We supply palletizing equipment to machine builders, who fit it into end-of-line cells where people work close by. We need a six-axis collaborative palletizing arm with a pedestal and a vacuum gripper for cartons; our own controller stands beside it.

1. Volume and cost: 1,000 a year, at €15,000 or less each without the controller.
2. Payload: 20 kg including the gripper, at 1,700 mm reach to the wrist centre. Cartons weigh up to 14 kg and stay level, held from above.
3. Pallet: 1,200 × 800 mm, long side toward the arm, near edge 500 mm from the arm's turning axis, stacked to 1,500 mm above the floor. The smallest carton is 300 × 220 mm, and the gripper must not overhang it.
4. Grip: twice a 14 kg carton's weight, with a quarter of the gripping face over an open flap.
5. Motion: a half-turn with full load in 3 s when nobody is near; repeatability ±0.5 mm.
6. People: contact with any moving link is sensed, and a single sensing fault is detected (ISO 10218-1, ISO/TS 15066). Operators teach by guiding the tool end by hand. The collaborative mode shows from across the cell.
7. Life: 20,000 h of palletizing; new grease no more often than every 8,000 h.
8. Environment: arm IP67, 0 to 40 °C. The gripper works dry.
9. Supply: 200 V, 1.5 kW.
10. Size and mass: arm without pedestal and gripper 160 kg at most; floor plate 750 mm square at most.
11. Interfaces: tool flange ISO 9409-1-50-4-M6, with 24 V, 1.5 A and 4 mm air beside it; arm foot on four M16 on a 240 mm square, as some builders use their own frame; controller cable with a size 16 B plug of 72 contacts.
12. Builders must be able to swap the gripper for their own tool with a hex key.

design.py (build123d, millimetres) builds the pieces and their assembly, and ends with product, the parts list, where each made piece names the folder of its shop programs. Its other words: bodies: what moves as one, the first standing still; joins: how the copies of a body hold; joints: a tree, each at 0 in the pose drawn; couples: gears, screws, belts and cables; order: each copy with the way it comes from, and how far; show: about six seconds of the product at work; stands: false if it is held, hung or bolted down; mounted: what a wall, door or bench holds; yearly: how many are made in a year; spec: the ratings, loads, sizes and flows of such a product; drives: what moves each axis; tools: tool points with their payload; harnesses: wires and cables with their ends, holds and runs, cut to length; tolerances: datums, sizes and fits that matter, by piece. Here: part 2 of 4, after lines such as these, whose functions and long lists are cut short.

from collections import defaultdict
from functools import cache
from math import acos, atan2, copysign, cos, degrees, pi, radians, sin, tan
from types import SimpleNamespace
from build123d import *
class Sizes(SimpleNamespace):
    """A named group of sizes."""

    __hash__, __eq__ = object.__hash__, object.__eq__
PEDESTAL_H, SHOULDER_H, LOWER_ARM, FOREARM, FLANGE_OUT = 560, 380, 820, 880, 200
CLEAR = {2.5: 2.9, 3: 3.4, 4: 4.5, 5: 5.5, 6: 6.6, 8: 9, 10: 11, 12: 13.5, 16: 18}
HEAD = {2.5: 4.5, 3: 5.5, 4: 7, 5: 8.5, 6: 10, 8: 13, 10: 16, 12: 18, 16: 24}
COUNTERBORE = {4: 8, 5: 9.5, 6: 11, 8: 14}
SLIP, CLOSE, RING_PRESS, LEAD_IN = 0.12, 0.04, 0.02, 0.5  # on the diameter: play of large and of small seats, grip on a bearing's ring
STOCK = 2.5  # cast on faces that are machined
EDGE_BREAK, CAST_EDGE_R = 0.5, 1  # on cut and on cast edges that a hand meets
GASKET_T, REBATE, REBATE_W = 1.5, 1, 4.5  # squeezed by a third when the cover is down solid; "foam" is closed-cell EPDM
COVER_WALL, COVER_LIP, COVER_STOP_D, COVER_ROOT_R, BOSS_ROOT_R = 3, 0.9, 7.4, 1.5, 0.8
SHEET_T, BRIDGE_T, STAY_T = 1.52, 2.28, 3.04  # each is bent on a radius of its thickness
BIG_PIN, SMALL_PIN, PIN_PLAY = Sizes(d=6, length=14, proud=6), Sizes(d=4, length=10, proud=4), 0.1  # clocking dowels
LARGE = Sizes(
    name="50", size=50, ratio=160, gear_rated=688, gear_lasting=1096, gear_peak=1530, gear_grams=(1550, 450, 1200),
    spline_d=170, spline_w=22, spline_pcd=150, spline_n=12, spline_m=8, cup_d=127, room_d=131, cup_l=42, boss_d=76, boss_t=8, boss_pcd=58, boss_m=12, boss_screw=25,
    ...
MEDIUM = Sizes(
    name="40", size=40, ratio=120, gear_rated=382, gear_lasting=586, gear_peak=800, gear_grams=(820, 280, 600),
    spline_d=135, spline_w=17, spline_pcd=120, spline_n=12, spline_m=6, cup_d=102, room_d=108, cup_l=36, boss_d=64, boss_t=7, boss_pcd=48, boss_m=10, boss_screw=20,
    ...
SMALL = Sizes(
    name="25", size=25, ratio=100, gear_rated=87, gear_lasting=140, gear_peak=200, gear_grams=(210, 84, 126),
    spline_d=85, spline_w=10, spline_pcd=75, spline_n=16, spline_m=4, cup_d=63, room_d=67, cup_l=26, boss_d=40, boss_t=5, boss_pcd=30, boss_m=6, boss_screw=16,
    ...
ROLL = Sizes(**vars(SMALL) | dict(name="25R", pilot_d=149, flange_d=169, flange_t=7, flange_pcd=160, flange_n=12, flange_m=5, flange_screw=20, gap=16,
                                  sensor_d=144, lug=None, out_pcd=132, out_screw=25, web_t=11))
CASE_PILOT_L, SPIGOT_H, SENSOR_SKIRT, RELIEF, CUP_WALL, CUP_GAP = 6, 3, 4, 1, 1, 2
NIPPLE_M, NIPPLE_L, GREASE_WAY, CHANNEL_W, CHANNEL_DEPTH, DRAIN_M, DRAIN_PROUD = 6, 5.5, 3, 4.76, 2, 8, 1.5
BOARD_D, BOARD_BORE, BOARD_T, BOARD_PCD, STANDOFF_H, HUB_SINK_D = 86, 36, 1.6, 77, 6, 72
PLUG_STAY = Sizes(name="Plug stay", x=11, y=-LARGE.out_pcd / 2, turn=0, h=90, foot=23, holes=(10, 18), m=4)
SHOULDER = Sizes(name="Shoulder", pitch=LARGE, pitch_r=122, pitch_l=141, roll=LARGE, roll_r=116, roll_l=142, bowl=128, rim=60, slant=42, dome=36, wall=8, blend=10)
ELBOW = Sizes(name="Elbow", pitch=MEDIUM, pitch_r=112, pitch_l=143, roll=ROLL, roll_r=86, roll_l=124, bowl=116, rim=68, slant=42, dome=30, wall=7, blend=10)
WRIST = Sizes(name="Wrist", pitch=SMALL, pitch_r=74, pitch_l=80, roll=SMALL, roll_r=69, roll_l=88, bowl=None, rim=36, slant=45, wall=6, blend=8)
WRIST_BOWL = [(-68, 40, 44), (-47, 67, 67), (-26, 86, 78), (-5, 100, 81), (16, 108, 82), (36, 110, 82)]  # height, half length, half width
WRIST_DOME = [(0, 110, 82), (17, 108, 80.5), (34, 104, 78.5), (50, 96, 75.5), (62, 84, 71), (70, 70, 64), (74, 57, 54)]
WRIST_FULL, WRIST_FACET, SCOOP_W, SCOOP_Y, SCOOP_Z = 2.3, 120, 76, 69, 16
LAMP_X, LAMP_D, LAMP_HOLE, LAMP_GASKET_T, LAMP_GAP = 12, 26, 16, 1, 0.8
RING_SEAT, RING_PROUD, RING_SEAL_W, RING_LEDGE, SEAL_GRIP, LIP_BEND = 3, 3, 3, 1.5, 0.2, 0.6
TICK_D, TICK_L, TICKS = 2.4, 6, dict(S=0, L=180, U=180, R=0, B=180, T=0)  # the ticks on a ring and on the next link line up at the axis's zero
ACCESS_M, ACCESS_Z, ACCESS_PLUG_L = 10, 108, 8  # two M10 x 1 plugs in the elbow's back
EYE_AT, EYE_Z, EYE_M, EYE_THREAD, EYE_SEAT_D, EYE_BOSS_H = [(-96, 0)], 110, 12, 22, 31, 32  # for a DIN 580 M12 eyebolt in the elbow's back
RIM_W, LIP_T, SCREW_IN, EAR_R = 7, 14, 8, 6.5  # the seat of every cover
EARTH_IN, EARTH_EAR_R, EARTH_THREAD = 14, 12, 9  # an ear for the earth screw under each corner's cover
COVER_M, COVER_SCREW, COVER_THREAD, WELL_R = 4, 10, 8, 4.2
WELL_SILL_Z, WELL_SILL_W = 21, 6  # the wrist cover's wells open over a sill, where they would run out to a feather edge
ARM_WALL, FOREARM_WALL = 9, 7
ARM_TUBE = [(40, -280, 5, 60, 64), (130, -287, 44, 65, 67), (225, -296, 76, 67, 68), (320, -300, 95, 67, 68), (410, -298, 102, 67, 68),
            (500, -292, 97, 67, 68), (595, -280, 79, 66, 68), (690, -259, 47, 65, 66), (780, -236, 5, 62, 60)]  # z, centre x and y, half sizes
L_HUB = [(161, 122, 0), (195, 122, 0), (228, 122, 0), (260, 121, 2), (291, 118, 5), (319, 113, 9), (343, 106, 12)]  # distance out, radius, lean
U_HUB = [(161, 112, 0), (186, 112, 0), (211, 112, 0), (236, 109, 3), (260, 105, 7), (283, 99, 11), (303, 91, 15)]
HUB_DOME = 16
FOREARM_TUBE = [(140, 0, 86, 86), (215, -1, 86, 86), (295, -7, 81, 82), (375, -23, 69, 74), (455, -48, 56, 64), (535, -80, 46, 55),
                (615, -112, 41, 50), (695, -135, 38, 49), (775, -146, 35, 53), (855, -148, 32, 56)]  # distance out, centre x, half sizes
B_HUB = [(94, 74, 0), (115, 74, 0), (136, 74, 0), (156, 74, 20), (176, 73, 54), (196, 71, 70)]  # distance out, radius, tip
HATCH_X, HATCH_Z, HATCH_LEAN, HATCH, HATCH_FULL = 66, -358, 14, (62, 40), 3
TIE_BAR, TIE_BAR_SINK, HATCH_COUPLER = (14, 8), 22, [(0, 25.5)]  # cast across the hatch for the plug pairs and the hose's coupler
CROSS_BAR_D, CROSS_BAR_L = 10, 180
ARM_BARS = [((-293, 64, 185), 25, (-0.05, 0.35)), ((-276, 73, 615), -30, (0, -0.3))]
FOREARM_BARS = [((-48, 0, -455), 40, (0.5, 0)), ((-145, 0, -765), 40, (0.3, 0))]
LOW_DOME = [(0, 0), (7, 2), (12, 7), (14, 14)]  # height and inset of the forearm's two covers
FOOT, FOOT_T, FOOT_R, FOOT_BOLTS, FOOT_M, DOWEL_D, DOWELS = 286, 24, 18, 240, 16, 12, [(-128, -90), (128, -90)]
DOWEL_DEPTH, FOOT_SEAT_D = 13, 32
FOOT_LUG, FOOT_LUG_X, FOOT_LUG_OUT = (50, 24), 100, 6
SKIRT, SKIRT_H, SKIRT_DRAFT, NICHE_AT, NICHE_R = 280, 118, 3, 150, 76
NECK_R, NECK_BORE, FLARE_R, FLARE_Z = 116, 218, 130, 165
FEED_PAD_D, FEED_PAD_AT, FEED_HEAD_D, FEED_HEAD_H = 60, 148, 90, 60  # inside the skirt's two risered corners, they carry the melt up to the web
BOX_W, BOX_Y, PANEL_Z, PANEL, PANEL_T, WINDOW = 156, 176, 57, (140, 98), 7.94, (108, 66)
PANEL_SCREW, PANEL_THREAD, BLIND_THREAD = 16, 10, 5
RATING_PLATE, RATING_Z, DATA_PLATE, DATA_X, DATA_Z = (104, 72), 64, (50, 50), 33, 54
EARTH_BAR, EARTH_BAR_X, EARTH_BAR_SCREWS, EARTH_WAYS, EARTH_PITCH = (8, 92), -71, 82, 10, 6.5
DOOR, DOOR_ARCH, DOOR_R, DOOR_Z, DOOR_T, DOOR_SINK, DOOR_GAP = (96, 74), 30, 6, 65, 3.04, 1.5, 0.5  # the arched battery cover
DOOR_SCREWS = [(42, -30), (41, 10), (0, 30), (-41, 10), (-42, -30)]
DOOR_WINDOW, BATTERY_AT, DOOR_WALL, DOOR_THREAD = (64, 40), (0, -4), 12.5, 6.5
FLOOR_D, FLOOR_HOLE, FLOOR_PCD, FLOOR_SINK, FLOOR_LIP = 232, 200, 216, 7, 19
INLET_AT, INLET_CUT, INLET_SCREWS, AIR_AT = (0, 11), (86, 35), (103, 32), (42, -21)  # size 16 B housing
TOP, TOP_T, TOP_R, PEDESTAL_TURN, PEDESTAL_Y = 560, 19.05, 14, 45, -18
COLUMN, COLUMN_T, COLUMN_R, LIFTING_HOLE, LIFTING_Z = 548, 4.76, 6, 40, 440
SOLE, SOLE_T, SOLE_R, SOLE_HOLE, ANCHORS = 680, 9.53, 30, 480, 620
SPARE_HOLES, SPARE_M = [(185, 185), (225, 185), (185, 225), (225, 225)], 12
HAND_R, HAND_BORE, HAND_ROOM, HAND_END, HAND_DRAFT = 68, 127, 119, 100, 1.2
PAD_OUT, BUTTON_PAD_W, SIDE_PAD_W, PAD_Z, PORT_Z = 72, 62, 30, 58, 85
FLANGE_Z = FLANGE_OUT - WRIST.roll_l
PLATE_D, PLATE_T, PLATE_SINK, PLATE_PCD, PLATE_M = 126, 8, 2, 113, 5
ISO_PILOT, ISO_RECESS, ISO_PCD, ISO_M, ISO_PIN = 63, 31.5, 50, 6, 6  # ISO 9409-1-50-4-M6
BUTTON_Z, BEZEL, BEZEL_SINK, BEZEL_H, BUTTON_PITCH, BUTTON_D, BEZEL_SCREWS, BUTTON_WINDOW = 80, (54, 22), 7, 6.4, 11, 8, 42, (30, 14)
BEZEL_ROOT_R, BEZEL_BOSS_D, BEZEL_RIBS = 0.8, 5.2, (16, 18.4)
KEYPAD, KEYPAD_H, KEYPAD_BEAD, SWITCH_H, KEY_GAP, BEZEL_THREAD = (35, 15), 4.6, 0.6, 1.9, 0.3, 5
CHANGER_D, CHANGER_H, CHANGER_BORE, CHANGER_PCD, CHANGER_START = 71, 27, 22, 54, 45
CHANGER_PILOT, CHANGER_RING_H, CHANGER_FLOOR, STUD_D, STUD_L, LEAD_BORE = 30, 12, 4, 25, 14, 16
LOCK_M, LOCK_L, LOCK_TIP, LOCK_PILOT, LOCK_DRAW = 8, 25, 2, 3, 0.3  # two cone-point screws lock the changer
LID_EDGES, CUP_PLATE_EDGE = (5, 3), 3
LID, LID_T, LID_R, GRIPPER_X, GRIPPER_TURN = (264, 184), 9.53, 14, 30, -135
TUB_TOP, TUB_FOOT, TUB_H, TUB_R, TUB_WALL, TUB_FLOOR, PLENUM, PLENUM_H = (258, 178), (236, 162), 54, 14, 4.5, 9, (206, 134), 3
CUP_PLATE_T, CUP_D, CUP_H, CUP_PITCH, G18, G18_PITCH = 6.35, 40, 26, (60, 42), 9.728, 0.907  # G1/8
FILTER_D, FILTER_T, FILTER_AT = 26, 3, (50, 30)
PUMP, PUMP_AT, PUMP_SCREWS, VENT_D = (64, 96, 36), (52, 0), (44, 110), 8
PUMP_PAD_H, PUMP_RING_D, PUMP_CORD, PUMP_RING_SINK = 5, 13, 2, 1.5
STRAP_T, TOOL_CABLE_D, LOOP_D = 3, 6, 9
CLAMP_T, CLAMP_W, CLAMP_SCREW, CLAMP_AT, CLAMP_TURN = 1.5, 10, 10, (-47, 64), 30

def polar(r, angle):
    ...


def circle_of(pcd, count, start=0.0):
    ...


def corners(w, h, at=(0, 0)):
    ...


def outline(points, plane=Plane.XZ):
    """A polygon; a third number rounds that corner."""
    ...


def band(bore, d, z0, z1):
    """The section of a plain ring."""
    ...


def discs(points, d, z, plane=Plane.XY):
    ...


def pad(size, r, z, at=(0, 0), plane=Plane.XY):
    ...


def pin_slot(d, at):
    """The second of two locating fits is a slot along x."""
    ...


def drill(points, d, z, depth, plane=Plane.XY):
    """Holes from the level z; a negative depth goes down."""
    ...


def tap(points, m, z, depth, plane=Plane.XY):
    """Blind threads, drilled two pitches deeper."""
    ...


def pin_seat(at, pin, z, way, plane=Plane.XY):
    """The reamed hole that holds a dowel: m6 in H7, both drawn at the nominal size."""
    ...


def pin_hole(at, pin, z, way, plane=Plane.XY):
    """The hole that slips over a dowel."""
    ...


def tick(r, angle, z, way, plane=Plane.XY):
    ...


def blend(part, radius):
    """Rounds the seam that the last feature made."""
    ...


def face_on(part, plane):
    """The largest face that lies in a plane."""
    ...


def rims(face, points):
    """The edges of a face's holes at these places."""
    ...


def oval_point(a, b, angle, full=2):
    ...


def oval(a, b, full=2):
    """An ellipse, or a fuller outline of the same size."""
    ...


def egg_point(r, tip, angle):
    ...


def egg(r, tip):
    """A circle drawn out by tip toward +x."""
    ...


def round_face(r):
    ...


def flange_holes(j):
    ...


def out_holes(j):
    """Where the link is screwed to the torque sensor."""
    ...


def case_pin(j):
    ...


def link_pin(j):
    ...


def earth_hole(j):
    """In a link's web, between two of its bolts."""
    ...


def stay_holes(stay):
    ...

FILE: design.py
def make_grease_nipple():  # its ball is left off
    with BuildPart() as part:
        revolve(outline([(0, 3), (1.25, 3), (1.25, -NIPPLE_L), (NIPPLE_M / 2, -NIPPLE_L), (NIPPLE_M / 2, 3), (2.45, 4.4), (2.45, 5.8), (3.25, 6.8), (3.25, 7.9), (1.6, 10.5), (0, 10.5)]), Axis.Z)
        with BuildSketch():
            RegularPolygon(3.5, 6, major_radius=False)
            Circle(1.25, mode=Mode.SUBTRACT)
        extrude(amount=3)
    return part.part


def make_eye_plug():
    """It closes the eyebolt's thread once the arm stands."""
    r = EYE_SEAT_D / 2 - 0.5
    with BuildPart() as part:
        revolve(outline([(0, -EYE_M), (EYE_M / 2, -EYE_M), (EYE_M / 2, 0), (r, 0), (r, 2, 1.5), (0, 2)]), Axis.Z)
        with BuildSketch(Plane.XY.offset(2)):
            RegularPolygon(3, 6, major_radius=False)
        extrude(amount=-6, mode=Mode.SUBTRACT)
    return part.part


def make_dowel(d, length):
    with BuildPart() as part:
        Cylinder(d / 2, length, align=(Align.CENTER, Align.CENTER, Align.MIN))
        chamfer(part.edges().filter_by(GeomType.CIRCLE), LEAD_IN)
    return part.part


def make_spring_pin(pin):
    """ISO 8752, drawn as fitted. It grips in drilled H12 holes, and gives where two holes stand a little out of line."""
    with BuildPart() as part:
        Cylinder(pin.d / 2, pin.length, align=(Align.CENTER, Align.CENTER, Align.MIN))
        chamfer(part.edges().filter_by(GeomType.CIRCLE), pin.taper, pin.wall / 2, reference=part.faces().filter_by(GeomType.CYLINDER)[0])
        drill([(0, 0)], pin.d - 2 * pin.wall, 0, pin.length)
        Box(pin.slot, pin.d, pin.length, align=(Align.CENTER, Align.MAX, Align.MIN), mode=Mode.SUBTRACT)
    return part.part


def make_washer(bore, d, t):
    with BuildPart() as part:
        revolve(band(bore, d, 0, t), Axis.Z)
    return part.part


# ================================================================ ports and cover seats


def pitch_port(c, z=0.0):
    """The frame of the cartridge in a corner housing's -x barrel."""
    return Plane((-c.pitch_l, 0, z), x_dir=(0, 1, 0), z_dir=(-1, 0, 0))


def roll_port(c, z=0.0):
    return Plane((0, 0, z - c.roll_l), x_dir=(0, -1, 0), z_dir=(0, 0, -1))


def slant_plane(c, height=0.0):
    up, out = polar(1, c.slant)
    return Plane((0, 0, 0), x_dir=(up, 0, -out), z_dir=(out, 0, up)).offset(height)


def hub_plane(out, z, lean=0, way=1):
    """A section of a hub, leaning so that the side toward the link stands further out; its x points along the link."""
    c, s = polar(1, lean)
    return Plane((-out, 0, z), x_dir=(-s, 0, way * c), z_dir=(-c, 0, -way * s))


def spin(points, port, mode=Mode.SUBTRACT):
    """Revolves an (r, z) outline about a port's axis."""
    revolve(outline(points, Plane(port.origin, x_dir=port.y_dir, z_dir=port.x_dir)), Axis(port.origin, port.z_dir), mode=mode)


def round_seat(name, plane, r, dome, count, start=0):
    return Sizes(name=name, plane=plane, shape=lambda inset: round_face(r - inset), screws=circle_of(2 * (r - SCREW_IN), count, start), r=r, dome=dome)


SHOULDER.seat = round_seat("Shoulder", slant_plane(SHOULDER, SHOULDER.rim), SHOULDER.bowl, SHOULDER.dome, 6, 30)
ELBOW.seat = round_seat("Elbow", slant_plane(ELBOW, ELBOW.rim), ELBOW.bowl, ELBOW.dome, 6, 30)
WRIST.seat = Sizes(name="Wrist", plane=slant_plane(WRIST, WRIST.rim), shape=lambda inset: oval(*(v - inset for v in WRIST_BOWL[-1][1:]), WRIST_FULL),
                   screws=[oval_point(*(v - SCREW_IN for v in WRIST_BOWL[-1][1:]), a, WRIST_FULL) for a in (35, 145, 215, 325)])
L_SEAT = round_seat("Lower hub", hub_plane(L_HUB[-1][0], 0, L_HUB[-1][2]), L_HUB[-1][1], HUB_DOME, 6)
U_SEAT = round_seat("Upper hub", hub_plane(U_HUB[-1][0], LOWER_ARM, U_HUB[-1][2], -1), U_HUB[-1][1], HUB_DOME, 5, 36)
B_SEAT = Sizes(name="Forearm", plane=hub_plane(B_HUB[-1][0], -FOREARM), shape=lambda inset: egg(B_HUB[-1][1] - inset, B_HUB[-1][2]),
               screws=[egg_point(B_HUB[-1][1] - SCREW_IN, B_HUB[-1][2], a) for a in (0, 55, 94, 135, 225, 266, 305)])
HATCH_SEAT = Sizes(name="Hatch", plane=Plane((HATCH_X, 0, HATCH_Z), x_dir=(sin(radians(HATCH_LEAN)), 0, cos(radians(HATCH_LEAN))), z_dir=(cos(radians(HATCH_LEAN)), 0, -sin(radians(HATCH_LEAN)))),
                   shape=lambda inset: oval(*(v - inset for v in HATCH), HATCH_FULL),
                   screws=[oval_point(*(v - SCREW_IN for v in HATCH), a, HATCH_FULL) for a in (45, 135, 225, 315)])
EARTH_EARS = {SHOULDER.seat: SHOULDER.bowl, ELBOW.seat: ELBOW.bowl, WRIST.seat: WRIST_BOWL[-1][1]}  # where the seat's rim crosses +x


def corner_earth(c):
    return [(EARTH_EARS[c.seat] - EARTH_IN, 0)]


def eared(face, screws, r=EAR_R):
    """An opening that leaves an ear of metal round each screw."""
    with BuildSketch() as sketch:
        add(face)
        with Locations(*screws):
            Circle(r, mode=Mode.SUBTRACT)
        fillet([v for v in sketch.vertices() if face.outer_wire().distance_to(v) < 0.01 and min((Vector(v) - Vector(*p)).length for p in screws) < r + 0.01], 3)
    return sketch.face()


@cache
def mouth(seat):
    opening = eared(seat.shape(RIM_W), seat.screws)
    return eared(opening, [(EARTH_EARS[seat] - SCREW_IN, 0)], EARTH_EAR_R) if seat in EARTH_EARS else opening


def with_mouth(room, seat):
    """A room that ends under the lip of a cover's seat and opens through it."""
    with BuildPart() as part:
        add(room)
        split(bisect_by=seat.plane.offset(-LIP_T), keep=Keep.BOTTOM)
        extrude(seat.plane * mouth(seat), -LIP_T)
    return part.part


def cast_web(j, port, wall_r):
    """Takes the web that carries a torque sensor out of a link's room."""
    front, back, bore = j.link_z - STOCK, j.link_z + j.web_t + STOCK, j.out_pilot_d / 2 - STOCK
    flare = min(4, wall_r - j.link_seat_d / 2 - 0.7)
    spin([(bore, front), (wall_r - flare, front), (wall_r + 6, front - 6 - flare), (wall_r + 6, back + 6 + flare), (wall_r - flare, back), (bore, back)], port)


def back_face_r(j):
    return (j.out_pcd + HEAD[j.out_m]) / 2 + 1


def link_seat(j, port):
    """The web's faces, its pilot bore, and its holes for screws and dowel."""
    bore, rim, back = j.out_pilot_d / 2, j.link_seat_d / 2, j.link_z + j.web_t
    spin([(0, j.link_z - 4), (rim, j.link_z - 4), (rim, j.link_z), (bore + LEAD_IN, j.link_z), (bore, j.link_z + LEAD_IN), (bore, back + 6), (0, back + 6)], port)
    pin_hole(link_pin(j), j.pin, j.link_z, 1, port)
    if j is ROLL:
        drill(out_holes(j), j.out_m, j.link_z, j.web_t + STOCK, port)
    else:
        drill([(0, 0)], 2 * back_face_r(j), back, 6, port)
        drill(out_holes(j), CLEAR[j.out_m], j.link_z, j.web_t, port)


# ================================================================ shoulder, elbow and wrist housings


@cache
def corner_body(c, wall=0):
    """Two barrels that run into a bowl; with a wall, the room inside them."""
    slant = slant_plane(c)
    with BuildPart() as part:
        if c.bowl:
            r = c.bowl - wall
            with BuildSketch(Plane((0, 0, 0), x_dir=slant.x_dir, z_dir=-slant.y_dir)):
                with BuildLine():
                    Polyline((0, -r), (0, r), (r, r), (r, 0))
                    RadiusArc((r, 0), (0, -r), r)
                make_face()
            revolve(axis=Axis((0, 0, 0), slant.z_dir))
        else:
            loft([slant.offset(h) * oval(a - 1.2 * wall, b - wall, WRIST_FULL) for h, a, b in WRIST_BOWL + [(c.rim + 22, *WRIST_BOWL[-1][1:])]])
        with BuildSketch(Plane((0, 0, 0), x_dir=(0, 0, 1), z_dir=(-1, 0, 0))):
            Circle(c.pitch_r - wall)
        extrude(amount=c.pitch_l)
        with BuildSketch():
            Circle(c.roll_r - wall)
        extrude(amount=-c.roll_l)
        split(bisect_by=slant.offset(c.rim), keep=Keep.BOTTOM)
        if not wall:
            ends = [e for f in part.faces().filter_by(GeomType.PLANE) for e in f.edges()]
            fillet([e for e in part.edges() if e.geom_type not in (GeomType.LINE, GeomType.CIRCLE) and e not in ends and e.bounding_box().size.Y > 0.1], c.blend)
    return part.part


def corner_ports(c):
    return (c.pitch, pitch_port(c), c.pitch_r), (c.roll, roll_port(c), c.roll_r)


@cache
def corner_room(c):
    with BuildPart() as part:
        add(with_mouth(corner_body(c, c.wall), c.seat))
        for j, port, _ in corner_ports(c):
            split(bisect_by=port.offset(-j.lip_t), keep=Keep.BOTTOM)
        for j, port, _ in corner_ports(c):
            extrude(discs([(0, 0)], j.pilot_d - 2 * STOCK, -j.lip_t, port), j.lip_t)
        if c is ELBOW:
            extrude(discs(EYE_AT, EYE_SEAT_D, EYE_Z), -EYE_BOSS_H, taper=6, mode=Mode.SUBTRACT)
    return part.part


# The two screws of the forearm that a driver can't reach through the elbow's cover opening
ACCESS_HOLES = [tuple(roll_port(ELBOW).from_local_coords(p))[:2] for p in out_holes(ROLL)[-2:]]


def make_corner_housing(c):
    with BuildPart() as part:
        add(corner_body(c))
        add(corner_room(c), mode=Mode.SUBTRACT)
        for j, port, r in corner_ports(c):
            bore, step = j.pilot_d / 2, r - 1 - SLIP / 2
            spin([(0, 4), (bore + 1, 4), (bore + 1, 0), (bore, -1), (bore, -j.lip_t - 1), (0, -j.lip_t - 1)], port)
            spin([(step, 1), (r + 5, 1), (r + 5, -RING_SEAT), (step, -RING_SEAT)], port)
            tap(flange_holes(j), j.flange_m, 0, -j.flange_thread, port)
            pin_seat(case_pin(j), j.pin, 0, -1, port)
        if c is ELBOW:
            drill(ACCESS_HOLES, ACCESS_M, ACCESS_Z + ACCESS_PLUG_L, -3 * ACCESS_PLUG_L)
            chamfer(part.edges(Select.NEW).filter_by_position(Axis.Z, ACCESS_Z, c.pitch_r), EDGE_BREAK)
            drill(EYE_AT, EYE_SEAT_D, EYE_Z, 2 * STOCK)
            chamfer(part.edges(Select.NEW), EDGE_BREAK)
            tap(EYE_AT, EYE_M, EYE_Z, -EYE_THREAD)
        tap(c.seat.screws, COVER_M, 0, -COVER_THREAD, c.seat.plane)
        tap(corner_earth(c), 4, 0, -EARTH_THREAD, c.seat.plane)
    return part.part


# ================================================================ lower arm and forearm

L_PORT, U_PORT = pitch_port(SHOULDER), pitch_port(ELBOW, LOWER_ARM)
R_PORT, B_PORT = roll_port(ELBOW), pitch_port(WRIST, -FOREARM)


def lofted(sections):
    with BuildPart() as part:
        loft(sections)
    return part.part


def tie_bars(bars):
    """Takes the harness's bars out of a link's room."""
    for middle, slant, _ in bars:
        extrude(discs([(0, 0)], CROSS_BAR_D, -CROSS_BAR_L / 2, Plane(middle, z_dir=(0, *polar(1, slant)))), CROSS_BAR_L, mode=Mode.SUBTRACT)


def arm_tube(wall=0):
    return lofted([Plane((x, y, z)) * oval(a - wall, b - wall) for z, x, y, a, b in ARM_TUBE])


def arm_hub(rows, z, way, wall=0):
    return lofted([hub_plane(out, z, lean, way) * Rot(0, 0, 180) * round_face(r - wall) for out, r, lean in rows])


@cache
def lower_arm_skin():
    with BuildPart() as part:
        add(arm_tube())
        add(arm_hub(L_HUB, 0, 1))
        blend(part, 16)
        add(arm_hub(U_HUB, LOWER_ARM, -1))
        blend(part, 10)
    return part.part


@cache
def lower_arm_room():
    with BuildPart() as part:
        add(arm_tube(ARM_WALL))
        tie_bars(ARM_BARS)
        add(with_mouth(arm_hub(L_HUB, 0, 1, ARM_WALL), L_SEAT))
        add(with_mouth(arm_hub(U_HUB, LOWER_ARM, -1, ARM_WALL), U_SEAT))
        cast_web(LARGE, L_PORT, L_HUB[0][1] - ARM_WALL)
        cast_web(MEDIUM, U_PORT, U_HUB[0][1] - ARM_WALL)
    return part.part


def make_lower_arm():
    with BuildPart() as part:
        add(lower_arm_skin())
        add(lower_arm_room(), mode=Mode.SUBTRACT)
        link_seat(LARGE, L_PORT)
        link_seat(MEDIUM, U_PORT)
        tick(L_HUB[0][1], TICKS["L"], LARGE.gap, 1, L_PORT)
        tick(U_HUB[0][1], TICKS["U"], MEDIUM.gap, 1, U_PORT)
        drill(earth_hole(LARGE) + stay_holes(PLUG_STAY), 4, LARGE.link_z, LARGE.web_t, L_PORT)
        for seat in (L_SEAT, U_SEAT):
            tap(seat.screws, COVER_M, 0, -COVER_THREAD, seat.plane)
    return part.part


def forearm_tube(wall=0):
    return lofted([Plane((x, 0, -out)) * oval(a - wall, b - wall) for out, x, a, b in FOREARM_TUBE])


def forearm_hub(wall=0):
    return lofted([hub_plane(out, -FOREARM) * egg(r - wall, tip * (1 - wall / 40)) for out, r, tip in B_HUB])


@cache
def forearm_skin():
    with BuildPart() as part:
        add(forearm_tube())
        add(forearm_hub())
        blend(part, 8)
        extrude(HATCH_SEAT.plane * HATCH_SEAT.shape(0), -60)
        blend(part, 5)
    return part.part


@cache
def forearm_room():
    with BuildPart() as part:
        add(forearm_tube(FOREARM_WALL))
        tie_bars(FOREARM_BARS)
        add(with_mouth(forearm_hub(FOREARM_WALL), B_SEAT))
        extrude(HATCH_SEAT.plane * mouth(HATCH_SEAT), -62)
        extrude(HATCH_SEAT.plane * pad(TIE_BAR, 3, 0, (0, -TIE_BAR_SINK - TIE_BAR[1] / 2), Plane.XZ), HATCH[1] - 3, both=True, mode=Mode.SUBTRACT)
        cast_web(ROLL, R_PORT, FOREARM_TUBE[0][2] - FOREARM_WALL)
        cast_web(SMALL, B_PORT, B_HUB[0][1] - FOREARM_WALL)
    return part.part


def make_forearm():
    with BuildPart() as part:
        add(forearm_skin())
        add(forearm_room(), mode=Mode.SUBTRACT)
        link_seat(ROLL, R_PORT)
        link_seat(SMALL, B_PORT)
        tick(FOREARM_TUBE[0][2], TICKS["R"], ROLL.gap, 1, R_PORT)
        tick(B_HUB[0][1], TICKS["B"], SMALL.gap, 1, B_PORT)
        drill(earth_hole(SMALL), 4, SMALL.link_z, SMALL.web_t, B_PORT)
        drill(HATCH_COUPLER, 3, -TIE_BAR_SINK, -TIE_BAR[1], HATCH_SEAT.plane)
        for seat in (B_SEAT, HATCH_SEAT):
            tap(seat.screws, COVER_M, 0, -COVER_THREAD, seat.plane)
    return part.part


# ================================================================ covers and gaskets

LAMP_PLANE = Plane(WRIST.seat.plane.location.inverse() * Pos(LAMP_X, 0, WRIST_FACET))
SIDE_FACET = Plane(WRIST.seat.plane.location.inverse() * Plane.YZ.offset(WRIST_FACET).location)


def scoop(side, wall):
    with BuildPart() as part:
        extrude(pad((SCOOP_W + 2 * wall, 60 + 2 * wall), 6 + wall, SCOOP_Z - wall, (0, side * (SCOOP_Y + 30))), WRIST_DOME[-1][0], taper=-8)
        fillet(part.edges().group_by(Axis.Z)[0], COVER_ROOT_R + wall)
    return part.part


def dome(seat, wall=0):
    """A cover's crown as a solid on z = 0; with a wall, the room under it."""
    with BuildPart() as part:
        if seat is WRIST.seat:
            top = WRIST_DOME[-1][0]
            loft([Plane.XY.offset(h - wall * (h / top) ** 2) * oval(a - wall * (1 - 0.6 * (h / top) ** 4), b - wall * (1 - 0.6 * (h / top) ** 4), WRIST_FULL) for h, a, b in WRIST_DOME])
            for facet in (LAMP_PLANE, SIDE_FACET):
                split(bisect_by=facet.offset(-wall), keep=Keep.BOTTOM)
            for side in (-1, 1):
                add(scoop(side, wall), mode=Mode.SUBTRACT)
                if wall:
                    blend(part, COVER_ROOT_R)
        elif seat in (B_SEAT, HATCH_SEAT):
            top = LOW_DOME[-1][0]
            loft([Plane.XY.offset(h * (1 - wall / top)) * seat.shape(inset + wall * (1 - 0.6 * (h / top) ** 2)) for h, inset in LOW_DOME])
        else:
            r, h = seat.r - wall, seat.dome - wall
            revolve(outline([(0, 0), (r, 0), (r - 3 + wall / 4, 11 - wall, 9 - wall), (0.5 * seat.r, h, 200 - wall), (0, h)]), Axis.Z)
    return part.part


@cache
def cover_outside(seat):
    """The crown, with a well for each screw's head."""
    with BuildPart() as part:
        add(dome(seat))
        with Locations(*[(x, y, COVER_WALL) for x, y in seat.screws]):
            Cone(WELL_R, WELL_R + 1.2, 70, align=(Align.CENTER, Align.CENTER, Align.MIN), mode=Mode.SUBTRACT)
        if seat is WRIST.seat:
            for x, y in seat.screws:
                rim = seat.shape(0).outer_wire().closest_points(Vector(x, y))[0]
                outward = Plane((x, y, 0), x_dir=rim - Vector(x, y), z_dir=(0, 0, 1))
                extrude(pad((2 * WELL_R, WELL_SILL_W), 1, WELL_SILL_Z, (WELL_R, 0), outward), 20, taper=-2, mode=Mode.SUBTRACT)
        drill(seat.screws, CLEAR[COVER_M] + 0.3, 0, COVER_WALL)
    return part.part


@cache
def cover_inside(seat):
    x, y = seat.screws[0]
    bosses = [Location((x, y, 0), degrees(atan2(y, x)))] if seat is WRIST.seat else seat.screws
    with BuildPart() as part:
        add(dome(seat, COVER_WALL))
        with Locations(*bosses):
            Cone(WELL_R + 2.2, WELL_R + 3.4, 70, align=(Align.CENTER, Align.CENTER, Align.MIN), mode=Mode.SUBTRACT)
        if seat is WRIST.seat:  # its four bosses run far up the wall, and are blended into it
            fillet([e for e in part.edges(Select.NEW) if e.center().Z > REBATE and e.geom_type != GeomType.LINE], BOSS_ROOT_R)
            split(bisect_by=Plane.ZX)
            split(bisect_by=Plane.YZ)
            mirror(about=Plane.XZ)
            mirror(about=Plane.YZ)
    return part.part


def cover_rebate(seat):
    """The gasket's room; the lip and a stop under each screw stand on the casting."""
    with BuildPart() as part:
        extrude(seat.shape(COVER_LIP), REBATE)
        drill(seat.screws, COVER_STOP_D, 0, REBATE)
    return part.part


def make_cover(seat):
    with BuildPart() as part:
        add(cover_outside(seat))
        add(cover_rebate(seat), mode=Mode.SUBTRACT, clean=False)
        add(cover_inside(seat), mode=Mode.SUBTRACT, clean=False)
        if seat is WRIST.seat:
            extrude(discs([(0, 0)], LAMP_HOLE, 0, LAMP_PLANE), -2 * COVER_WALL, mode=Mode.SUBTRACT, clean=False)
    return part.part


def make_gasket(seat):
    with BuildPart() as part:
        extrude(seat.shape(COVER_LIP + 0.1), GASKET_T)
        extrude(eared(seat.shape(RIM_W), seat.screws, EAR_R + 0.7), GASKET_T, mode=Mode.SUBTRACT)
        drill(seat.screws, COVER_STOP_D, 0, GASKET_T)
    return part.part


def make_lamp():
    with BuildPart() as part:
        revolve(outline([(0, -16), (LAMP_HOLE / 2, -16), (LAMP_HOLE / 2, 0), (13, 0), (13, 12, 9), (0, 12)]), Axis.Z)
    return part.part


def make_panel_nut(d, flats, t):
    with BuildPart() as part:
        with BuildSketch():
            RegularPolygon(flats / 2, 6, major_radius=False)
            Circle(d / 2, mode=Mode.SUBTRACT)
        extrude(amount=t)
    return part.part


# ================================================================ base

S_PORT = roll_port(SHOULDER, SHOULDER_H)
BASE_H = S_PORT.origin.Z - LARGE.gap
PANEL_PLANE = Plane((0, BOX_Y, PANEL_Z), x_dir=(-1, 0, 0), z_dir=(0, 1, 0))
PANEL_SCREWS = corners(PANEL[0] - 14, PANEL[1] - 14) + [(0, side * (PANEL[1] / 2 - 7)) for side in (-1, 1)]
FLOOR_SCREWS = circle_of(FLOOR_PCD, 6)
FOOT_HOLES = corners(FOOT_BOLTS, FOOT_BOLTS)
RATING_PLANE = Plane((tan(radians(SKIRT_DRAFT)) * (RATING_Z - FOOT_T) - SKIRT / 2, 0, RATING_Z), x_dir=(0, -1, 0), z_dir=(-1, 0, tan(radians(SKIRT_DRAFT))))
DATA_PLANE = Plane((DATA_X, tan(radians(SKIRT_DRAFT)) * (DATA_Z - FOOT_T) - SKIRT / 2, DATA_Z), x_dir=(1, 0, 0), z_dir=(0, -1, tan(radians(SKIRT_DRAFT))))
DOOR_PLANE = Plane((SKIRT / 2 - tan(radians(SKIRT_DRAFT)) * (DOOR_Z - FOOT_T), 0, DOOR_Z), x_dir=(0, 1, 0), z_dir=(1, 0, tan(radians(SKIRT_DRAFT)))).offset(-DOOR_SINK)
EARTH_BAR_HOLES = [(EARTH_BAR_X, side * EARTH_BAR_SCREWS / 2) for side in (-1, 1)]
EARTH_CLAMPS = [(k - (EARTH_WAYS - 1) / 2) * EARTH_PITCH for k in range(EARTH_WAYS)]
BATTERY_STUDS = [(BATTERY_AT[0] + side * 26, BATTERY_AT[1]) for side in (-1, 1)]


def plate_screws(size):
    return corners(size[0] - 10, size[1] - 10)


def rebate_round(size, r, at=(0, 0)):
    """The outline of a gasket and its rebate round an opening."""
    return pad([v + 2 * REBATE_W for v in size], r + REBATE_W, 0, at)


def door_outline(more=0.0):
    x, y = (v / 2 + more for v in DOOR)
    return outline([(x, -y, DOOR_R + more), (x, y, DOOR_ARCH + more), (-x, y, DOOR_ARCH + more), (-x, -y, DOOR_R + more)], Plane.XY)


def skirt_section(z, wall=0):
    """A square with a niche for the bolt at each corner."""
    inset = wall + (z - FOOT_T) * tan(radians(SKIRT_DRAFT))
    with BuildSketch(Plane.XY.offset(z)) as sketch:
        Rectangle(SKIRT - 2 * inset, SKIRT - 2 * inset)
        with Locations(*corners(2 * NICHE_AT, 2 * NICHE_AT)):
            Circle(NICHE_R + inset, mode=Mode.SUBTRACT)
        fillet(sketch.vertices(), 16 - wall)
        if wall:
            with PolarLocations(FEED_PAD_AT, 2, 45):
                Circle(FEED_PAD_D / 2 + inset - wall, mode=Mode.SUBTRACT)
            fillet(sketch.vertices(Select.LAST), 8)
    return sketch.sketch


@cache
def base_skin(machined=False):
    with BuildPart() as part:
        loft([skirt_section(FOOT_T - 4), skirt_section(SKIRT_H)])
        fillet(part.edges().group_by(Axis.Z)[-1], 13)
        revolve(outline([(0, SKIRT_H - 12), (FLARE_R, SKIRT_H - 12), (NECK_R + 1.2, FLARE_Z, 150), (NECK_R, BASE_H), (0, BASE_H)]), Axis.Z)
        if machined:
            chamfer(part.edges().group_by(Axis.Z)[-1], EDGE_BREAK)
        add(foot_block((FOOT, FOOT), FOOT_R, (0, 0), machined))
        for side in (-1, 1):
            add(foot_block(FOOT_LUG, 5, (side * FOOT_LUG_X, (FOOT_LUG[1] - FOOT) / 2 - FOOT_LUG_OUT), machined))
        add(connector_box(machined))
    return part.part


def foot_block(size, r, at, machined):
    with BuildPart() as part:
        extrude(pad(size, r, 0, at), FOOT_T, taper=2)
        fillet(part.edges().group_by(Axis.Z)[-1], CAST_EDGE_R)
        if machined:
            chamfer(part.edges().group_by(Axis.Z)[0], EDGE_BREAK)
    return part.part


def connector_box(machined):
    with BuildPart() as part:
        extrude(pad((BOX_W, 80), 6, 0, (0, BOX_Y - 35)), SKIRT_H - 8, taper=1.5)
        fillet(part.edges().group_by(Axis.Z)[-1], 2.5)
        if machined:
            split(bisect_by=PANEL_PLANE, keep=Keep.BOTTOM)
            chamfer(face_on(part, PANEL_PLANE).edges().sort_by(Axis.Z)[1:] + face_on(part, Plane.XY).edges(), EDGE_BREAK)
    return part.part

@cache
def base_room():
    web_z = S_PORT.origin.Z - LARGE.link_z - LARGE.web_t
    with BuildPart() as part:
        loft([skirt_section(FLOOR_LIP, 11), skirt_section(SKIRT_H - 12, 11)])
        fillet(part.edges().group_by(Axis.Z)[-1] + part.edges().group_by(Axis.Z)[0], 4)
        revolve(outline([(0, 0), (FLOOR_HOLE / 2, 0), (FLOOR_HOLE / 2, 60), (NECK_R, 100), (NECK_BORE / 2, web_z - 8), (NECK_BORE / 2, BASE_H), (0, BASE_H)]), Axis.Z)
        with Locations((0, 0, web_z)), PolarLocations(FEED_PAD_AT, 2, 45):
            Cone(FEED_PAD_D / 2 - 2, FEED_HEAD_D / 2, FEED_HEAD_H, align=(Align.CENTER, Align.CENTER, Align.MAX), mode=Mode.SUBTRACT)
        extrude(pad((BOX_W - 22, 74), 10, -LIP_T, plane=PANEL_PLANE), -80)
        extrude(DOOR_PLANE * door_outline(), -DOOR_WALL, mode=Mode.SUBTRACT)
        cast_web(LARGE, S_PORT, NECK_BORE / 2)
    return part.part


def make_base():
    with BuildPart() as part:
        add(base_skin(machined=True))
        add(base_room(), mode=Mode.SUBTRACT)
        link_seat(LARGE, S_PORT)
        tick(NECK_R, TICKS["S"], LARGE.gap, 1, S_PORT)
        drill(EARTH_BAR_HOLES, 4, LARGE.link_z, LARGE.web_t, S_PORT)
        extrude(pad(WINDOW, 9, 0, plane=PANEL_PLANE), -LIP_T, mode=Mode.SUBTRACT)
        extrude(PANEL_PLANE * rebate_round(WINDOW, 9), -REBATE, mode=Mode.SUBTRACT)
        tap(PANEL_SCREWS, COVER_M, 0, -PANEL_THREAD, PANEL_PLANE)
        tap(plate_screws(RATING_PLATE), 3, 0, -6, RATING_PLANE)
        tap(plate_screws(DATA_PLATE), 3, 0, -6, DATA_PLANE)
        extrude(DOOR_PLANE * door_outline(DOOR_GAP), 2 * DOOR_SINK, mode=Mode.SUBTRACT)
        extrude(pad(DOOR_WINDOW, 9, 0, BATTERY_AT, DOOR_PLANE), -DOOR_WALL - 1, mode=Mode.SUBTRACT)
        extrude(DOOR_PLANE * rebate_round(DOOR_WINDOW, 9, BATTERY_AT), -REBATE, mode=Mode.SUBTRACT)
        tap(DOOR_SCREWS, COVER_M, 0, -DOOR_THREAD, DOOR_PLANE)
        drill([(0, 0)], FLOOR_D + 1, 0, FLOOR_SINK)
        drill([(0, 0)], FLOOR_HOLE + 2 * REBATE_W, FLOOR_SINK, REBATE)
        tap(FLOOR_SCREWS, COVER_M, FLOOR_SINK, COVER_THREAD)
        drill(FOOT_HOLES, CLEAR[FOOT_M], 0, FOOT_T)
        drill(FOOT_HOLES, FOOT_SEAT_D, FOOT_T - 1, 2)
        drill(DOWELS[:1], DOWEL_D, 0, FOOT_T)
        extrude(pin_slot(DOWEL_D, DOWELS[1]), FOOT_T, mode=Mode.SUBTRACT)
        chamfer(rims(face_on(part, Plane.XY), DOWELS) + rims(face_on(part, Plane.XY.offset(FOOT_T)), DOWELS), EDGE_BREAK)
    return part.part


def make_rating_plate(size):
    with BuildPart() as part:
        extrude(pad(size, 4, 0), SHEET_T)
        drill(plate_screws(size), CLEAR[3], 0, SHEET_T)
    return part.part


def make_earth_bar():  # its clamping screws are drawn in one with it
    with BuildPart() as part:
        extrude(pad(EARTH_BAR, 0.5, 0, (EARTH_BAR_X, 0)), EARTH_BAR[0])
        extrude(discs([(EARTH_BAR_X, y) for y in EARTH_CLAMPS], 5.5, EARTH_BAR[0]), 3)
        drill([(y, EARTH_BAR[0] / 2) for y in EARTH_CLAMPS], 4, EARTH_BAR_X + EARTH_BAR[0] / 2, -EARTH_BAR[0], Plane.YZ)
        drill(EARTH_BAR_HOLES, CLEAR[4], 0, EARTH_BAR[0])
    return part.part


def make_floor_plate():
    with BuildPart() as part:
        revolve(band(0, FLOOR_D, 0, SHEET_T), Axis.Z)
        drill(FLOOR_SCREWS, CLEAR[COVER_M], 0, SHEET_T)
    return part.part


def make_floor_gasket():
    with BuildPart() as part:
        revolve(band(FLOOR_HOLE, FLOOR_HOLE + 2 * REBATE_W, 0, GASKET_T), Axis.Z)
    return part.part


def make_connector_plate():
    """Its screws' threads are blind, so that none leads water in."""
    with BuildPart() as part:
        extrude(pad(PANEL, 5, 0), PANEL_T)
        extrude(pad(INLET_CUT, 2, 0, INLET_AT), PANEL_T, mode=Mode.SUBTRACT)
        drill(PANEL_SCREWS, CLEAR[COVER_M], 0, PANEL_T)
        tap(corners(*INLET_SCREWS, INLET_AT), 4, PANEL_T, -BLIND_THREAD)
        drill([AIR_AT], 10, 0, PANEL_T)
    return part.part


def make_window_gasket(window):
    with BuildPart() as part:
        extrude(rebate_round(window, 9), GASKET_T)
        extrude(pad(window, 9, 0), GASKET_T, mode=Mode.SUBTRACT)
    return part.part


def make_battery_cover():
    """The encoders' battery comes out with it, on a slack lead, and is changed with the controller switched on."""
    with BuildPart() as part:
        extrude(door_outline(), DOOR_T)
        drill(DOOR_SCREWS, CLEAR[COVER_M], 0, DOOR_T)
        drill(BATTERY_STUDS, 3, 0, DOOR_T)
    return part.part


def make_lock_nut():
    """ISO 10511 M3."""
    with BuildPart() as part:
        add(make_panel_nut(3, 5.5, 2.4))
        revolve(band(3, 5, 2.4, 4), Axis.Z)
    return part.part


def make_button_screw():
    """ISO 7380 M4 x 8."""
    with BuildPart() as part:
        revolve(outline([(0, -8), (1.6, -8), (2, -7.5), (2, 0), (3.8, 0), (3.8, 0.4), (2.9, 1.7, 2), (1.55, 2.2), (0, 2.2)]), Axis.Z)
        with BuildSketch(Plane.XY.offset(2.2)):
            RegularPolygon(1.25, 6, major_radius=False)
        extrude(amount=-1.3, mode=Mode.SUBTRACT)
    return part.part


def make_inlet_socket():
    with BuildPart() as part:
        extrude(pad((113, 43), 5, 0), 4)
        extrude(pad((93, 43), 5, 4), 24)
        extrude(pad((84, 33), 2, 0), -12)
        extrude(pad((86, 36), 2, 28), -12, mode=Mode.SUBTRACT)
        drill(corners(*INLET_SCREWS), CLEAR[4], 0, 4)
    return part.part


def make_battery():
    with BuildPart() as part:
        extrude(pad((60, 16), 4, 0), 2)
        extrude(pad((42, 16), 3, 2), 17)
        drill([(-26, 0), (26, 0)], CLEAR[3], 0, 2)
        extrude(pad((14.2, 5.4), 0.1, 19), -4.5, mode=Mode.SUBTRACT)  # JST PHD 12
    return part.part


def make_bulkhead(bore, nose):
    """An air union or an M8 socket: a hexagon on an M10 x 1 thread."""
    with BuildPart() as part:
        with BuildSketch():
            RegularPolygon(6.5, 6, major_radius=False)
        extrude(amount=3)
        extrude(discs([(0, 0)], 10, 0), -8)
        extrude(discs([(0, 0)], nose, 3), 6)
        drill([(0, 0)], bore, 9, -17 if bore == 4 else -7)
    return part.part


# ================================================================ pedestal

PEDESTAL = Pos(0, PEDESTAL_Y, 0) * Rot(0, 0, PEDESTAL_TURN)
COLUMN_H = PEDESTAL_H - TOP_T - SOLE_T
LIFTING_PLANE = Plane((0, -COLUMN / 2, LIFTING_Z), x_dir=(1, 0, 0), z_dir=(0, -1, 0))


def on_top(points):
    """Places in the base's frame, as they lie on the pedestal's top plate."""
    return [tuple((PEDESTAL.inverse() * Pos(x, y)).position)[:2] for x, y in points]


TOP_SPARES = [p for x, y in SPARE_HOLES for p in corners(2 * x, 2 * y)]


def make_pedestal_top():
    with BuildPart() as part:
        extrude(pad((TOP, TOP), TOP_R, 0), TOP_T)
        chamfer(part.edges().filter_by(Plane.XY), EDGE_BREAK)
        drill(on_top(FOOT_HOLES), FOOT_M, 0, TOP_T)
        drill(on_top(DOWELS), DOWEL_D, TOP_T, -DOWEL_DEPTH)
        drill(TOP_SPARES, SPARE_M, 0, TOP_T)
        chamfer(part.edges(Select.LAST).group_by(Axis.Z)[-1], EDGE_BREAK)
    return part.part


def make_pedestal_wall():
    """Two sides of the column: two of these angles are welded at the other corners."""
    out, inside = COLUMN / 2, COLUMN / 2 - COLUMN_T
    with BuildPart() as part:
        extrude(outline([(-out, inside), (-out, -out, COLUMN_R + COLUMN_T), (out, -out), (out, -inside), (-inside, -inside, COLUMN_R), (-inside, inside)], Plane.XY), COLUMN_H)
        upright = part.edges().filter_by(Axis.Z)
        chamfer([upright.sort_by_distance(end)[0] for end in ((-out, inside, 0), (out, -out, 0), (out, -inside, 0))], EDGE_BREAK)
        drill([(0, 0)], LIFTING_HOLE, 0, -COLUMN_T, LIFTING_PLANE)
    return part.part


def make_hole_cap():
    """It closes the hole for the bar that lifts the bare pedestal; the arm is craned by its own eyebolt."""
    r = LIFTING_HOLE / 2
    with BuildPart() as part:
        revolve(outline([(0, 0), (r - 2, 0), (r - 2, -COLUMN_T - 3), (r - 0.5, -COLUMN_T - 3), (r + 0.5, -COLUMN_T), (r, -COLUMN_T), (r, 0), (r + 5, 0), (r + 5, 2, 1.5), (0, 2)]), Axis.Z)
    return part.part


def make_pedestal_sole():
    with BuildPart() as part:
        extrude(pad((SOLE, SOLE), SOLE_R, 0), SOLE_T)
        chamfer(part.edges().filter_by(Plane.XY), EDGE_BREAK)
        extrude(pad((SOLE_HOLE, SOLE_HOLE), SOLE_R, 0), SOLE_T, mode=Mode.SUBTRACT)
        drill(corners(ANCHORS, ANCHORS), CLEAR[FOOT_M], 0, SOLE_T)
        chamfer(part.edges(Select.LAST).group_by(Axis.Z)[-1], EDGE_BREAK)
    return part.part


# ================================================================ hand; +x is its front

BUTTON_PLANE = Plane((PAD_OUT, 0, BUTTON_Z), x_dir=(0, 1, 0), z_dir=(1, 0, 0))
SIDE_PLANES = [Plane((0, side * PAD_OUT, PORT_Z), x_dir=(-side, 0, 0), z_dir=(0, side, 0)) for side in (1, -1)]
PLATE_SCREWS, PLATE_PIN = circle_of(PLATE_PCD, 4, 45), [(-PLATE_PCD / 2, 0)]
PLATE_Z, PLATE_THREAD = HAND_END - PLATE_SINK, 11
BEZEL_HOLES = [(side * BEZEL_SCREWS / 2, 0) for side in (-1, 1)]
BUTTONS = [(k * BUTTON_PITCH, 0) for k in (-1, 0, 1)]
ISO_HOLES, ISO_PIN_AT = circle_of(ISO_PCD, 4, 45), [polar(ISO_PCD / 2, 180)]


@cache
def hand_skin():
    lean = tan(radians(HAND_DRAFT))
    with BuildPart() as part:
        revolve(outline([(0, SMALL.gap), (HAND_R, SMALL.gap), (HAND_R + lean * (HAND_END - SMALL.gap), HAND_END), (0, HAND_END)], Plane.XZ.rotated((0, 0, 180))), Axis.Z)
        for turn, width in ((0, BUTTON_PAD_W), (90, SIDE_PAD_W), (270, SIDE_PAD_W)):
            plane = Plane.XY.rotated((0, 0, turn))
            loft([pad((30, width - less), 4, z, (out - 15, 0), plane) for z, out, less in ((HAND_END, PAD_OUT + STOCK, 0), (PAD_Z, PAD_OUT + 1.5, 2), (PAD_Z - 26, HAND_R - 8, 4))], ruled=True)
    return part.part


@cache
def hand_room():
    ears = HAND_END - LIP_T - 4
    with BuildPart() as part:
        revolve(band(0, HAND_BORE, SMALL.gap, SMALL.link_z), Axis.Z)
        revolve(band(0, HAND_ROOM, SMALL.link_z, ears), Axis.Z)
        extrude(Plane.XY.offset(ears) * eared(round_face(HAND_ROOM / 2), PLATE_SCREWS + PLATE_PIN), HAND_END - ears)
        cast_web(SMALL, Plane.XY, HAND_BORE / 2)
    return part.part


def make_hand():
    with BuildPart() as part:
        add(hand_skin())
        add(hand_room(), mode=Mode.SUBTRACT)
        link_seat(SMALL, Plane.XY)
        tick(HAND_R, TICKS["T"], SMALL.gap, 1)
        drill([(0, 0)], PLATE_D, PLATE_Z, PLATE_SINK)
        tap(PLATE_SCREWS, PLATE_M, PLATE_Z, -PLATE_THREAD)
        pin_seat(PLATE_PIN, SMALL_PIN, PLATE_Z, -1)
        for plane in (BUTTON_PLANE, *SIDE_PLANES):
            split(bisect_by=plane, keep=Keep.BOTTOM)
        for plane in SIDE_PLANES:
            drill([(0, 0)], 10, 0, -14, plane)
        extrude(pad((BEZEL[0] + 0.6, BEZEL[1] + 0.6), BEZEL[1] / 2 + 0.3, 0, plane=BUTTON_PLANE), -BEZEL_SINK, mode=Mode.SUBTRACT)
        extrude(pad(BUTTON_WINDOW, BUTTON_WINDOW[1] / 2, 0, plane=BUTTON_PLANE), -16, mode=Mode.SUBTRACT)
        tap(BEZEL_HOLES, 2.5, -BEZEL_SINK, -BEZEL_THREAD, BUTTON_PLANE)
    return part.part


def tool_flange_profile():
    rim, pilot, recess, face, c = (PLATE_D - SLIP) / 2, ISO_PILOT / 2, ISO_RECESS / 2, PLATE_Z + PLATE_T, LEAD_IN
    return [(0, PLATE_Z), (rim - c, PLATE_Z), (rim, PLATE_Z + c), (rim, face - c), (rim - c, face), (pilot, face), (pilot, FLANGE_Z - c), (pilot - c, FLANGE_Z),
            (recess + c, FLANGE_Z), (recess, FLANGE_Z - c), (recess, FLANGE_Z - 6), (0, FLANGE_Z - 6)]


def make_tool_flange():
    with BuildPart() as part:
        revolve(outline(tool_flange_profile()), Axis.Z)
        drill(PLATE_SCREWS, CLEAR[PLATE_M], PLATE_Z, PLATE_T)
        drill(PLATE_SCREWS, COUNTERBORE[PLATE_M], PLATE_Z + 3, PLATE_T)
        tap(ISO_HOLES, ISO_M, FLANGE_Z, -10)
        drill(ISO_PIN_AT, ISO_PIN, FLANGE_Z, -8)
        pin_hole(PLATE_PIN, SMALL_PIN, PLATE_Z, 1)
    return part.part


def make_button_board():
    with BuildPart() as part:
        extrude(pad(BEZEL, BEZEL[1] / 2, 0), BOARD_T)
        drill(BEZEL_HOLES, 2.7, 0, BOARD_T)
    return part.part


@cache
def bezel_outside():
    with BuildPart() as part:
        extrude(pad(BEZEL, BEZEL[1] / 2, 0), BEZEL_H, taper=1)
        fillet(part.edges().group_by(Axis.Z)[-1], 0.8)
        drill(BUTTONS, BUTTON_D + 0.6, BEZEL_H, -1.8)
        extrude(discs(BEZEL_HOLES, CLEAR[2.5], 0), BEZEL_H, taper=-1, mode=Mode.SUBTRACT)
    return part.part


@cache
def bezel_inside():
    with BuildPart() as part:
        with BuildSketch() as room:
            SlotOverall(BEZEL[0] - 3, BEZEL[1] - 3)
            with Locations(*corners(*BEZEL_RIBS)):  # four ribs locate the keypad
                Circle(1.5, mode=Mode.SUBTRACT)
            fillet(room.vertices().filter_by_position(Axis.X, -BUTTON_PITCH, BUTTON_PITCH), 1)
        extrude(amount=BEZEL_H - 1.8, taper=1)
        extrude(discs(BEZEL_HOLES, BEZEL_BOSS_D, 0), BEZEL_H, taper=-1, mode=Mode.SUBTRACT)
        fillet(part.edges().group_by(Axis.Z)[-1], BEZEL_ROOT_R)
    return part.part


def make_button_bezel():
    with BuildPart() as part:
        add(bezel_outside())
        add(bezel_inside(), mode=Mode.SUBTRACT)
    return part.part


def keypad_inside():
    skin = KEYPAD_H - 0.9
    with BuildPart() as part:
        extrude(pad([v - 3 for v in KEYPAD], 2.5, 0), skin, taper=2)
        extrude(discs(BUTTONS, 3, skin), SWITCH_H + KEY_GAP - skin, taper=3, mode=Mode.SUBTRACT)
    return part.part


def make_keypad():
    """Three keys on a skin whose rim and bead are squeezed between board and bezel; a stud under each works its switch."""
    with BuildPart() as part:
        extrude(pad(KEYPAD, 4, 0), KEYPAD_H, taper=2)
        extrude(discs(BUTTONS, BUTTON_D, KEYPAD_H), 2.8, taper=3)
        fillet(part.edges().group_by(Axis.Z)[-1], 0.8)
        with BuildSketch(Plane.XY.offset(KEYPAD_H)):
            RectangleRounded(KEYPAD[0] - 0.8, KEYPAD[1] - 0.8, 3.6)
            RectangleRounded(KEYPAD[0] - 2.8, KEYPAD[1] - 2.8, 2.6, mode=Mode.SUBTRACT)
        extrude(amount=KEYPAD_BEAD)
        add(keypad_inside(), mode=Mode.SUBTRACT)
    return part.part


# ================================================================ gripper; z = 0 is the flange's face and +z points down

LID_Z, TUB_Z = CHANGER_H, CHANGER_H + LID_T
PUMP_Z, PUMP_PAD = TUB_H - TUB_FLOOR - PUMP_PAD_H, (PUMP[0] + 4, PUMP_SCREWS[1] + 16)
CHANGER_SCREWS, CHANGER_PIN = circle_of(CHANGER_PCD, 4, CHANGER_START), [polar(CHANGER_PCD / 2, 90)]
CHANGER_PLANE = Plane((CHANGER_D / 2 - 1.5, 0, (CHANGER_RING_H + CHANGER_H) / 2), x_dir=(0, 1, 0), z_dir=(1, 0, 0))
LOCK_PLANES = [Plane((0, 0, CHANGER_RING_H / 2), x_dir=(side, 0, 0), z_dir=(0, -side, 0)) for side in (1, -1)]  # y points to the gripper
LOCK_APEX, LEAD_BORE_L = (STUD_D - LOCK_M) / 2, CHANGER_H - CHANGER_RING_H
LID_SCREWS = corners(TUB_TOP[0] - 20, TUB_TOP[1] - 20) + [(0, side * (TUB_TOP[1] / 2 - 8)) for side in (-1, 1)]
CUP_PLATE_SCREWS = corners(TUB_FOOT[0] - 13, 2 * CUP_PITCH[1]) + corners(2 * CUP_PITCH[0], TUB_FOOT[1] - 13)
CUPS = [((u - 1.5) * CUP_PITCH[0], (v - 1.5) * CUP_PITCH[1]) for u in range(4) for v in range(4)]
PUMP_SOCKET = Plane((-PUMP[0] / 2, 0, 20), x_dir=(0, 1, 0), z_dir=(-1, 0, 0))
VENTS = [(Plane((-TUB_TOP[0] / 2, 0, 24), x_dir=(0, 1, 0), z_dir=(-1, 0, 0)), [(-60, 0), (0, 0), (60, 0)]),
         (Plane((0, TUB_TOP[1] / 2, 32), x_dir=(1, 0, 0), z_dir=(0, 1, 0)), [(60, 0)])]
CLAMP_HOLE = [tuple(a + b for a, b in zip(CLAMP_AT, polar(CLAMP_SCREW, CLAMP_TURN - 90)))]


def on_lid(points):
    """Places in the flange's frame, as they lie on the gripper's lid."""
    return [tuple((Pos(-GRIPPER_X, 0) * Rot(0, 0, -GRIPPER_TURN) * Pos(x, y)).position)[:2] for x, y in points]


def changer_ring_profile():
    rim, pilot, bore, top, c = CHANGER_D / 2, (ISO_RECESS - CLOSE) / 2, STUD_D / 2, CHANGER_RING_H, LEAD_IN
    return [(bore, -4), (pilot - c, -4), (pilot, c - 4), (pilot, 0), (rim - 1, 0), (rim, 1), (rim, top - c), (rim - c, top), (bore + 1, top), (bore, top - 1)]


def make_changer_ring():
    """The robot's half of the tool changer, which stays on the flange."""
    with BuildPart() as part:
        revolve(outline(changer_ring_profile()), Axis.Z)
        drill(ISO_HOLES, CLEAR[ISO_M], 0, CHANGER_RING_H)
        drill(ISO_HOLES, COUNTERBORE[ISO_M], CHANGER_FLOOR, CHANGER_RING_H)
        drill(ISO_PIN_AT, ISO_PIN, 0, CHANGER_RING_H)
        for plane in LOCK_PLANES:
            drill([(0, 0)], LOCK_M, 0, CHANGER_D, plane)
    return part.part


def make_lock_screw():
    """ISO 4027; the apex of its cone lies at z = 0."""
    r, tip = LOCK_M / 2, LOCK_TIP / 2
    with BuildPart() as part:
        revolve(outline([(0, tip), (tip, tip), (r, r), (r, tip + LOCK_L), (0, tip + LOCK_L)]), Axis.Z)
        with BuildSketch(Plane.XY.offset(tip + LOCK_L)):
            RegularPolygon(2, 6, major_radius=False)
        extrude(amount=-5, mode=Mode.SUBTRACT)
    return part.part


def changer_profile():
    rim, stud, face, tip, c = CHANGER_D / 2, (STUD_D - CLOSE) / 2, CHANGER_RING_H, CHANGER_RING_H - STUD_L, LEAD_IN
    spigot, end = (CHANGER_PILOT - SLIP) / 2, CHANGER_H + SPIGOT_H
    return [(0, tip), (stud - 1, tip), (stud, tip + 1), (stud, face), (rim - c, face), (rim, face + c), (rim, CHANGER_H - c), (rim - c, CHANGER_H),
            (spigot, CHANGER_H), (spigot, end - c), (spigot - c, end), (0, end)]


def make_tool_adapter():
    """The gripper's half of the changer. The seats in its stud lie off the ring's two screws, whose cones so draw the faces together:
    at 8 N m with 6 kN, which holds 200 N m of tilt. With the screws backed out three turns, the whole gripper comes off."""
    with BuildPart() as part:
        revolve(outline(changer_profile()), Axis.Z)
        for plane in LOCK_PLANES:
            with Locations(plane.location * Pos(0, LOCK_DRAW, LOCK_APEX)):
                Cone(0, LOCK_M / 2 + 1, LOCK_M / 2 + 1, align=(Align.CENTER, Align.CENTER, Align.MIN), mode=Mode.SUBTRACT)
            drill([(0, LOCK_DRAW)], LOCK_PILOT, LOCK_APEX, LOCK_M, plane)
        extrude(Plane.XY.offset(CHANGER_RING_H) * pin_slot(ISO_PIN, ISO_PIN_AT[0]), ISO_PIN, mode=Mode.SUBTRACT)
        drill([(0, 0)], LEAD_BORE, CHANGER_H + SPIGOT_H, -LEAD_BORE_L)
        tap(CHANGER_SCREWS, 5, CHANGER_H, -8)
        pin_seat(CHANGER_PIN, SMALL_PIN, CHANGER_H, -1)
        split(bisect_by=CHANGER_PLANE, keep=Keep.BOTTOM)
        drill([(0, 0)], 10, 0, -10, CHANGER_PLANE)
        drill([(0, 0)], 9, 0, -28, CHANGER_PLANE)
    return part.part


def make_gripper_lid():
    """Its rim is the first thing to meet a person, and is rounded all over."""
    with BuildPart() as part:
        extrude(pad(LID, LID_R, 0), LID_T)
        for level, r in zip((0, -1), LID_EDGES):
            fillet(part.edges().group_by(Axis.Z)[level], r)
        drill([(-GRIPPER_X, 0)], CHANGER_PILOT, 0, SPIGOT_H + 1)
        chamfer(part.edges(Select.LAST).filter_by(GeomType.CIRCLE).sort_by(Axis.Z)[0], LEAD_IN)
        drill([(-GRIPPER_X, 0), FILTER_AT], CHANGER_BORE, 0, LID_T)
        drill([FILTER_AT], FILTER_D - SEAL_GRIP, 0, FILTER_T)
        drill(LID_SCREWS + on_lid(CHANGER_SCREWS), CLEAR[5], 0, LID_T)
        drill(LID_SCREWS, COUNTERBORE[5], 0, 5.5)
        chamfer(rims(face_on(part, Plane.XY), [FILTER_AT, *LID_SCREWS]), EDGE_BREAK)
        pin_hole(on_lid(CHANGER_PIN), SMALL_PIN, 0, 1)
        drill(CLAMP_HOLE, 4, 0, LID_T)
    return part.part


def make_cable_clamp():
    """A loop round the cable, which runs along y, with its two ends one on the other."""
    r = TOOL_CABLE_D / 2 + CLAMP_T
    with BuildPart() as part:
        extrude(discs([(0, r)], 2 * r, -CLAMP_W / 2, Plane.XZ), CLAMP_W)
        Box(CLAMP_SCREW + CLAMP_W / 2, CLAMP_W, 2 * CLAMP_T, align=(Align.MAX, Align.CENTER, Align.MIN))
        drill([(0, r)], TOOL_CABLE_D, -CLAMP_W / 2, CLAMP_W, Plane.XZ)
        drill([(-CLAMP_SCREW, 0)], CLEAR[4], 0, 2 * CLAMP_T)
    return part.part


def tub_section(z, wall=0):
    return pad([top + (foot - top) * z / TUB_H - 2 * wall for top, foot in zip(TUB_TOP, TUB_FOOT)], TUB_R - wall, z)


def tub_room(stock=0.0):
    with BuildPart() as part:
        loft([tub_section(-stock, TUB_WALL), tub_section(TUB_H - TUB_FLOOR, TUB_WALL)])
        fillet(part.edges().group_by(Axis.Z)[-1], 4)
        extrude(pad(PUMP_PAD, 6, TUB_H - TUB_FLOOR, PUMP_AT), -PUMP_PAD_H - stock, taper=3, mode=Mode.SUBTRACT)
        with Locations(*[(x, y, -STOCK - stock) for x, y in LID_SCREWS]):
            Cone(6.5, 8, TUB_H, align=(Align.CENTER, Align.CENTER, Align.MIN), mode=Mode.SUBTRACT)
    return part.part
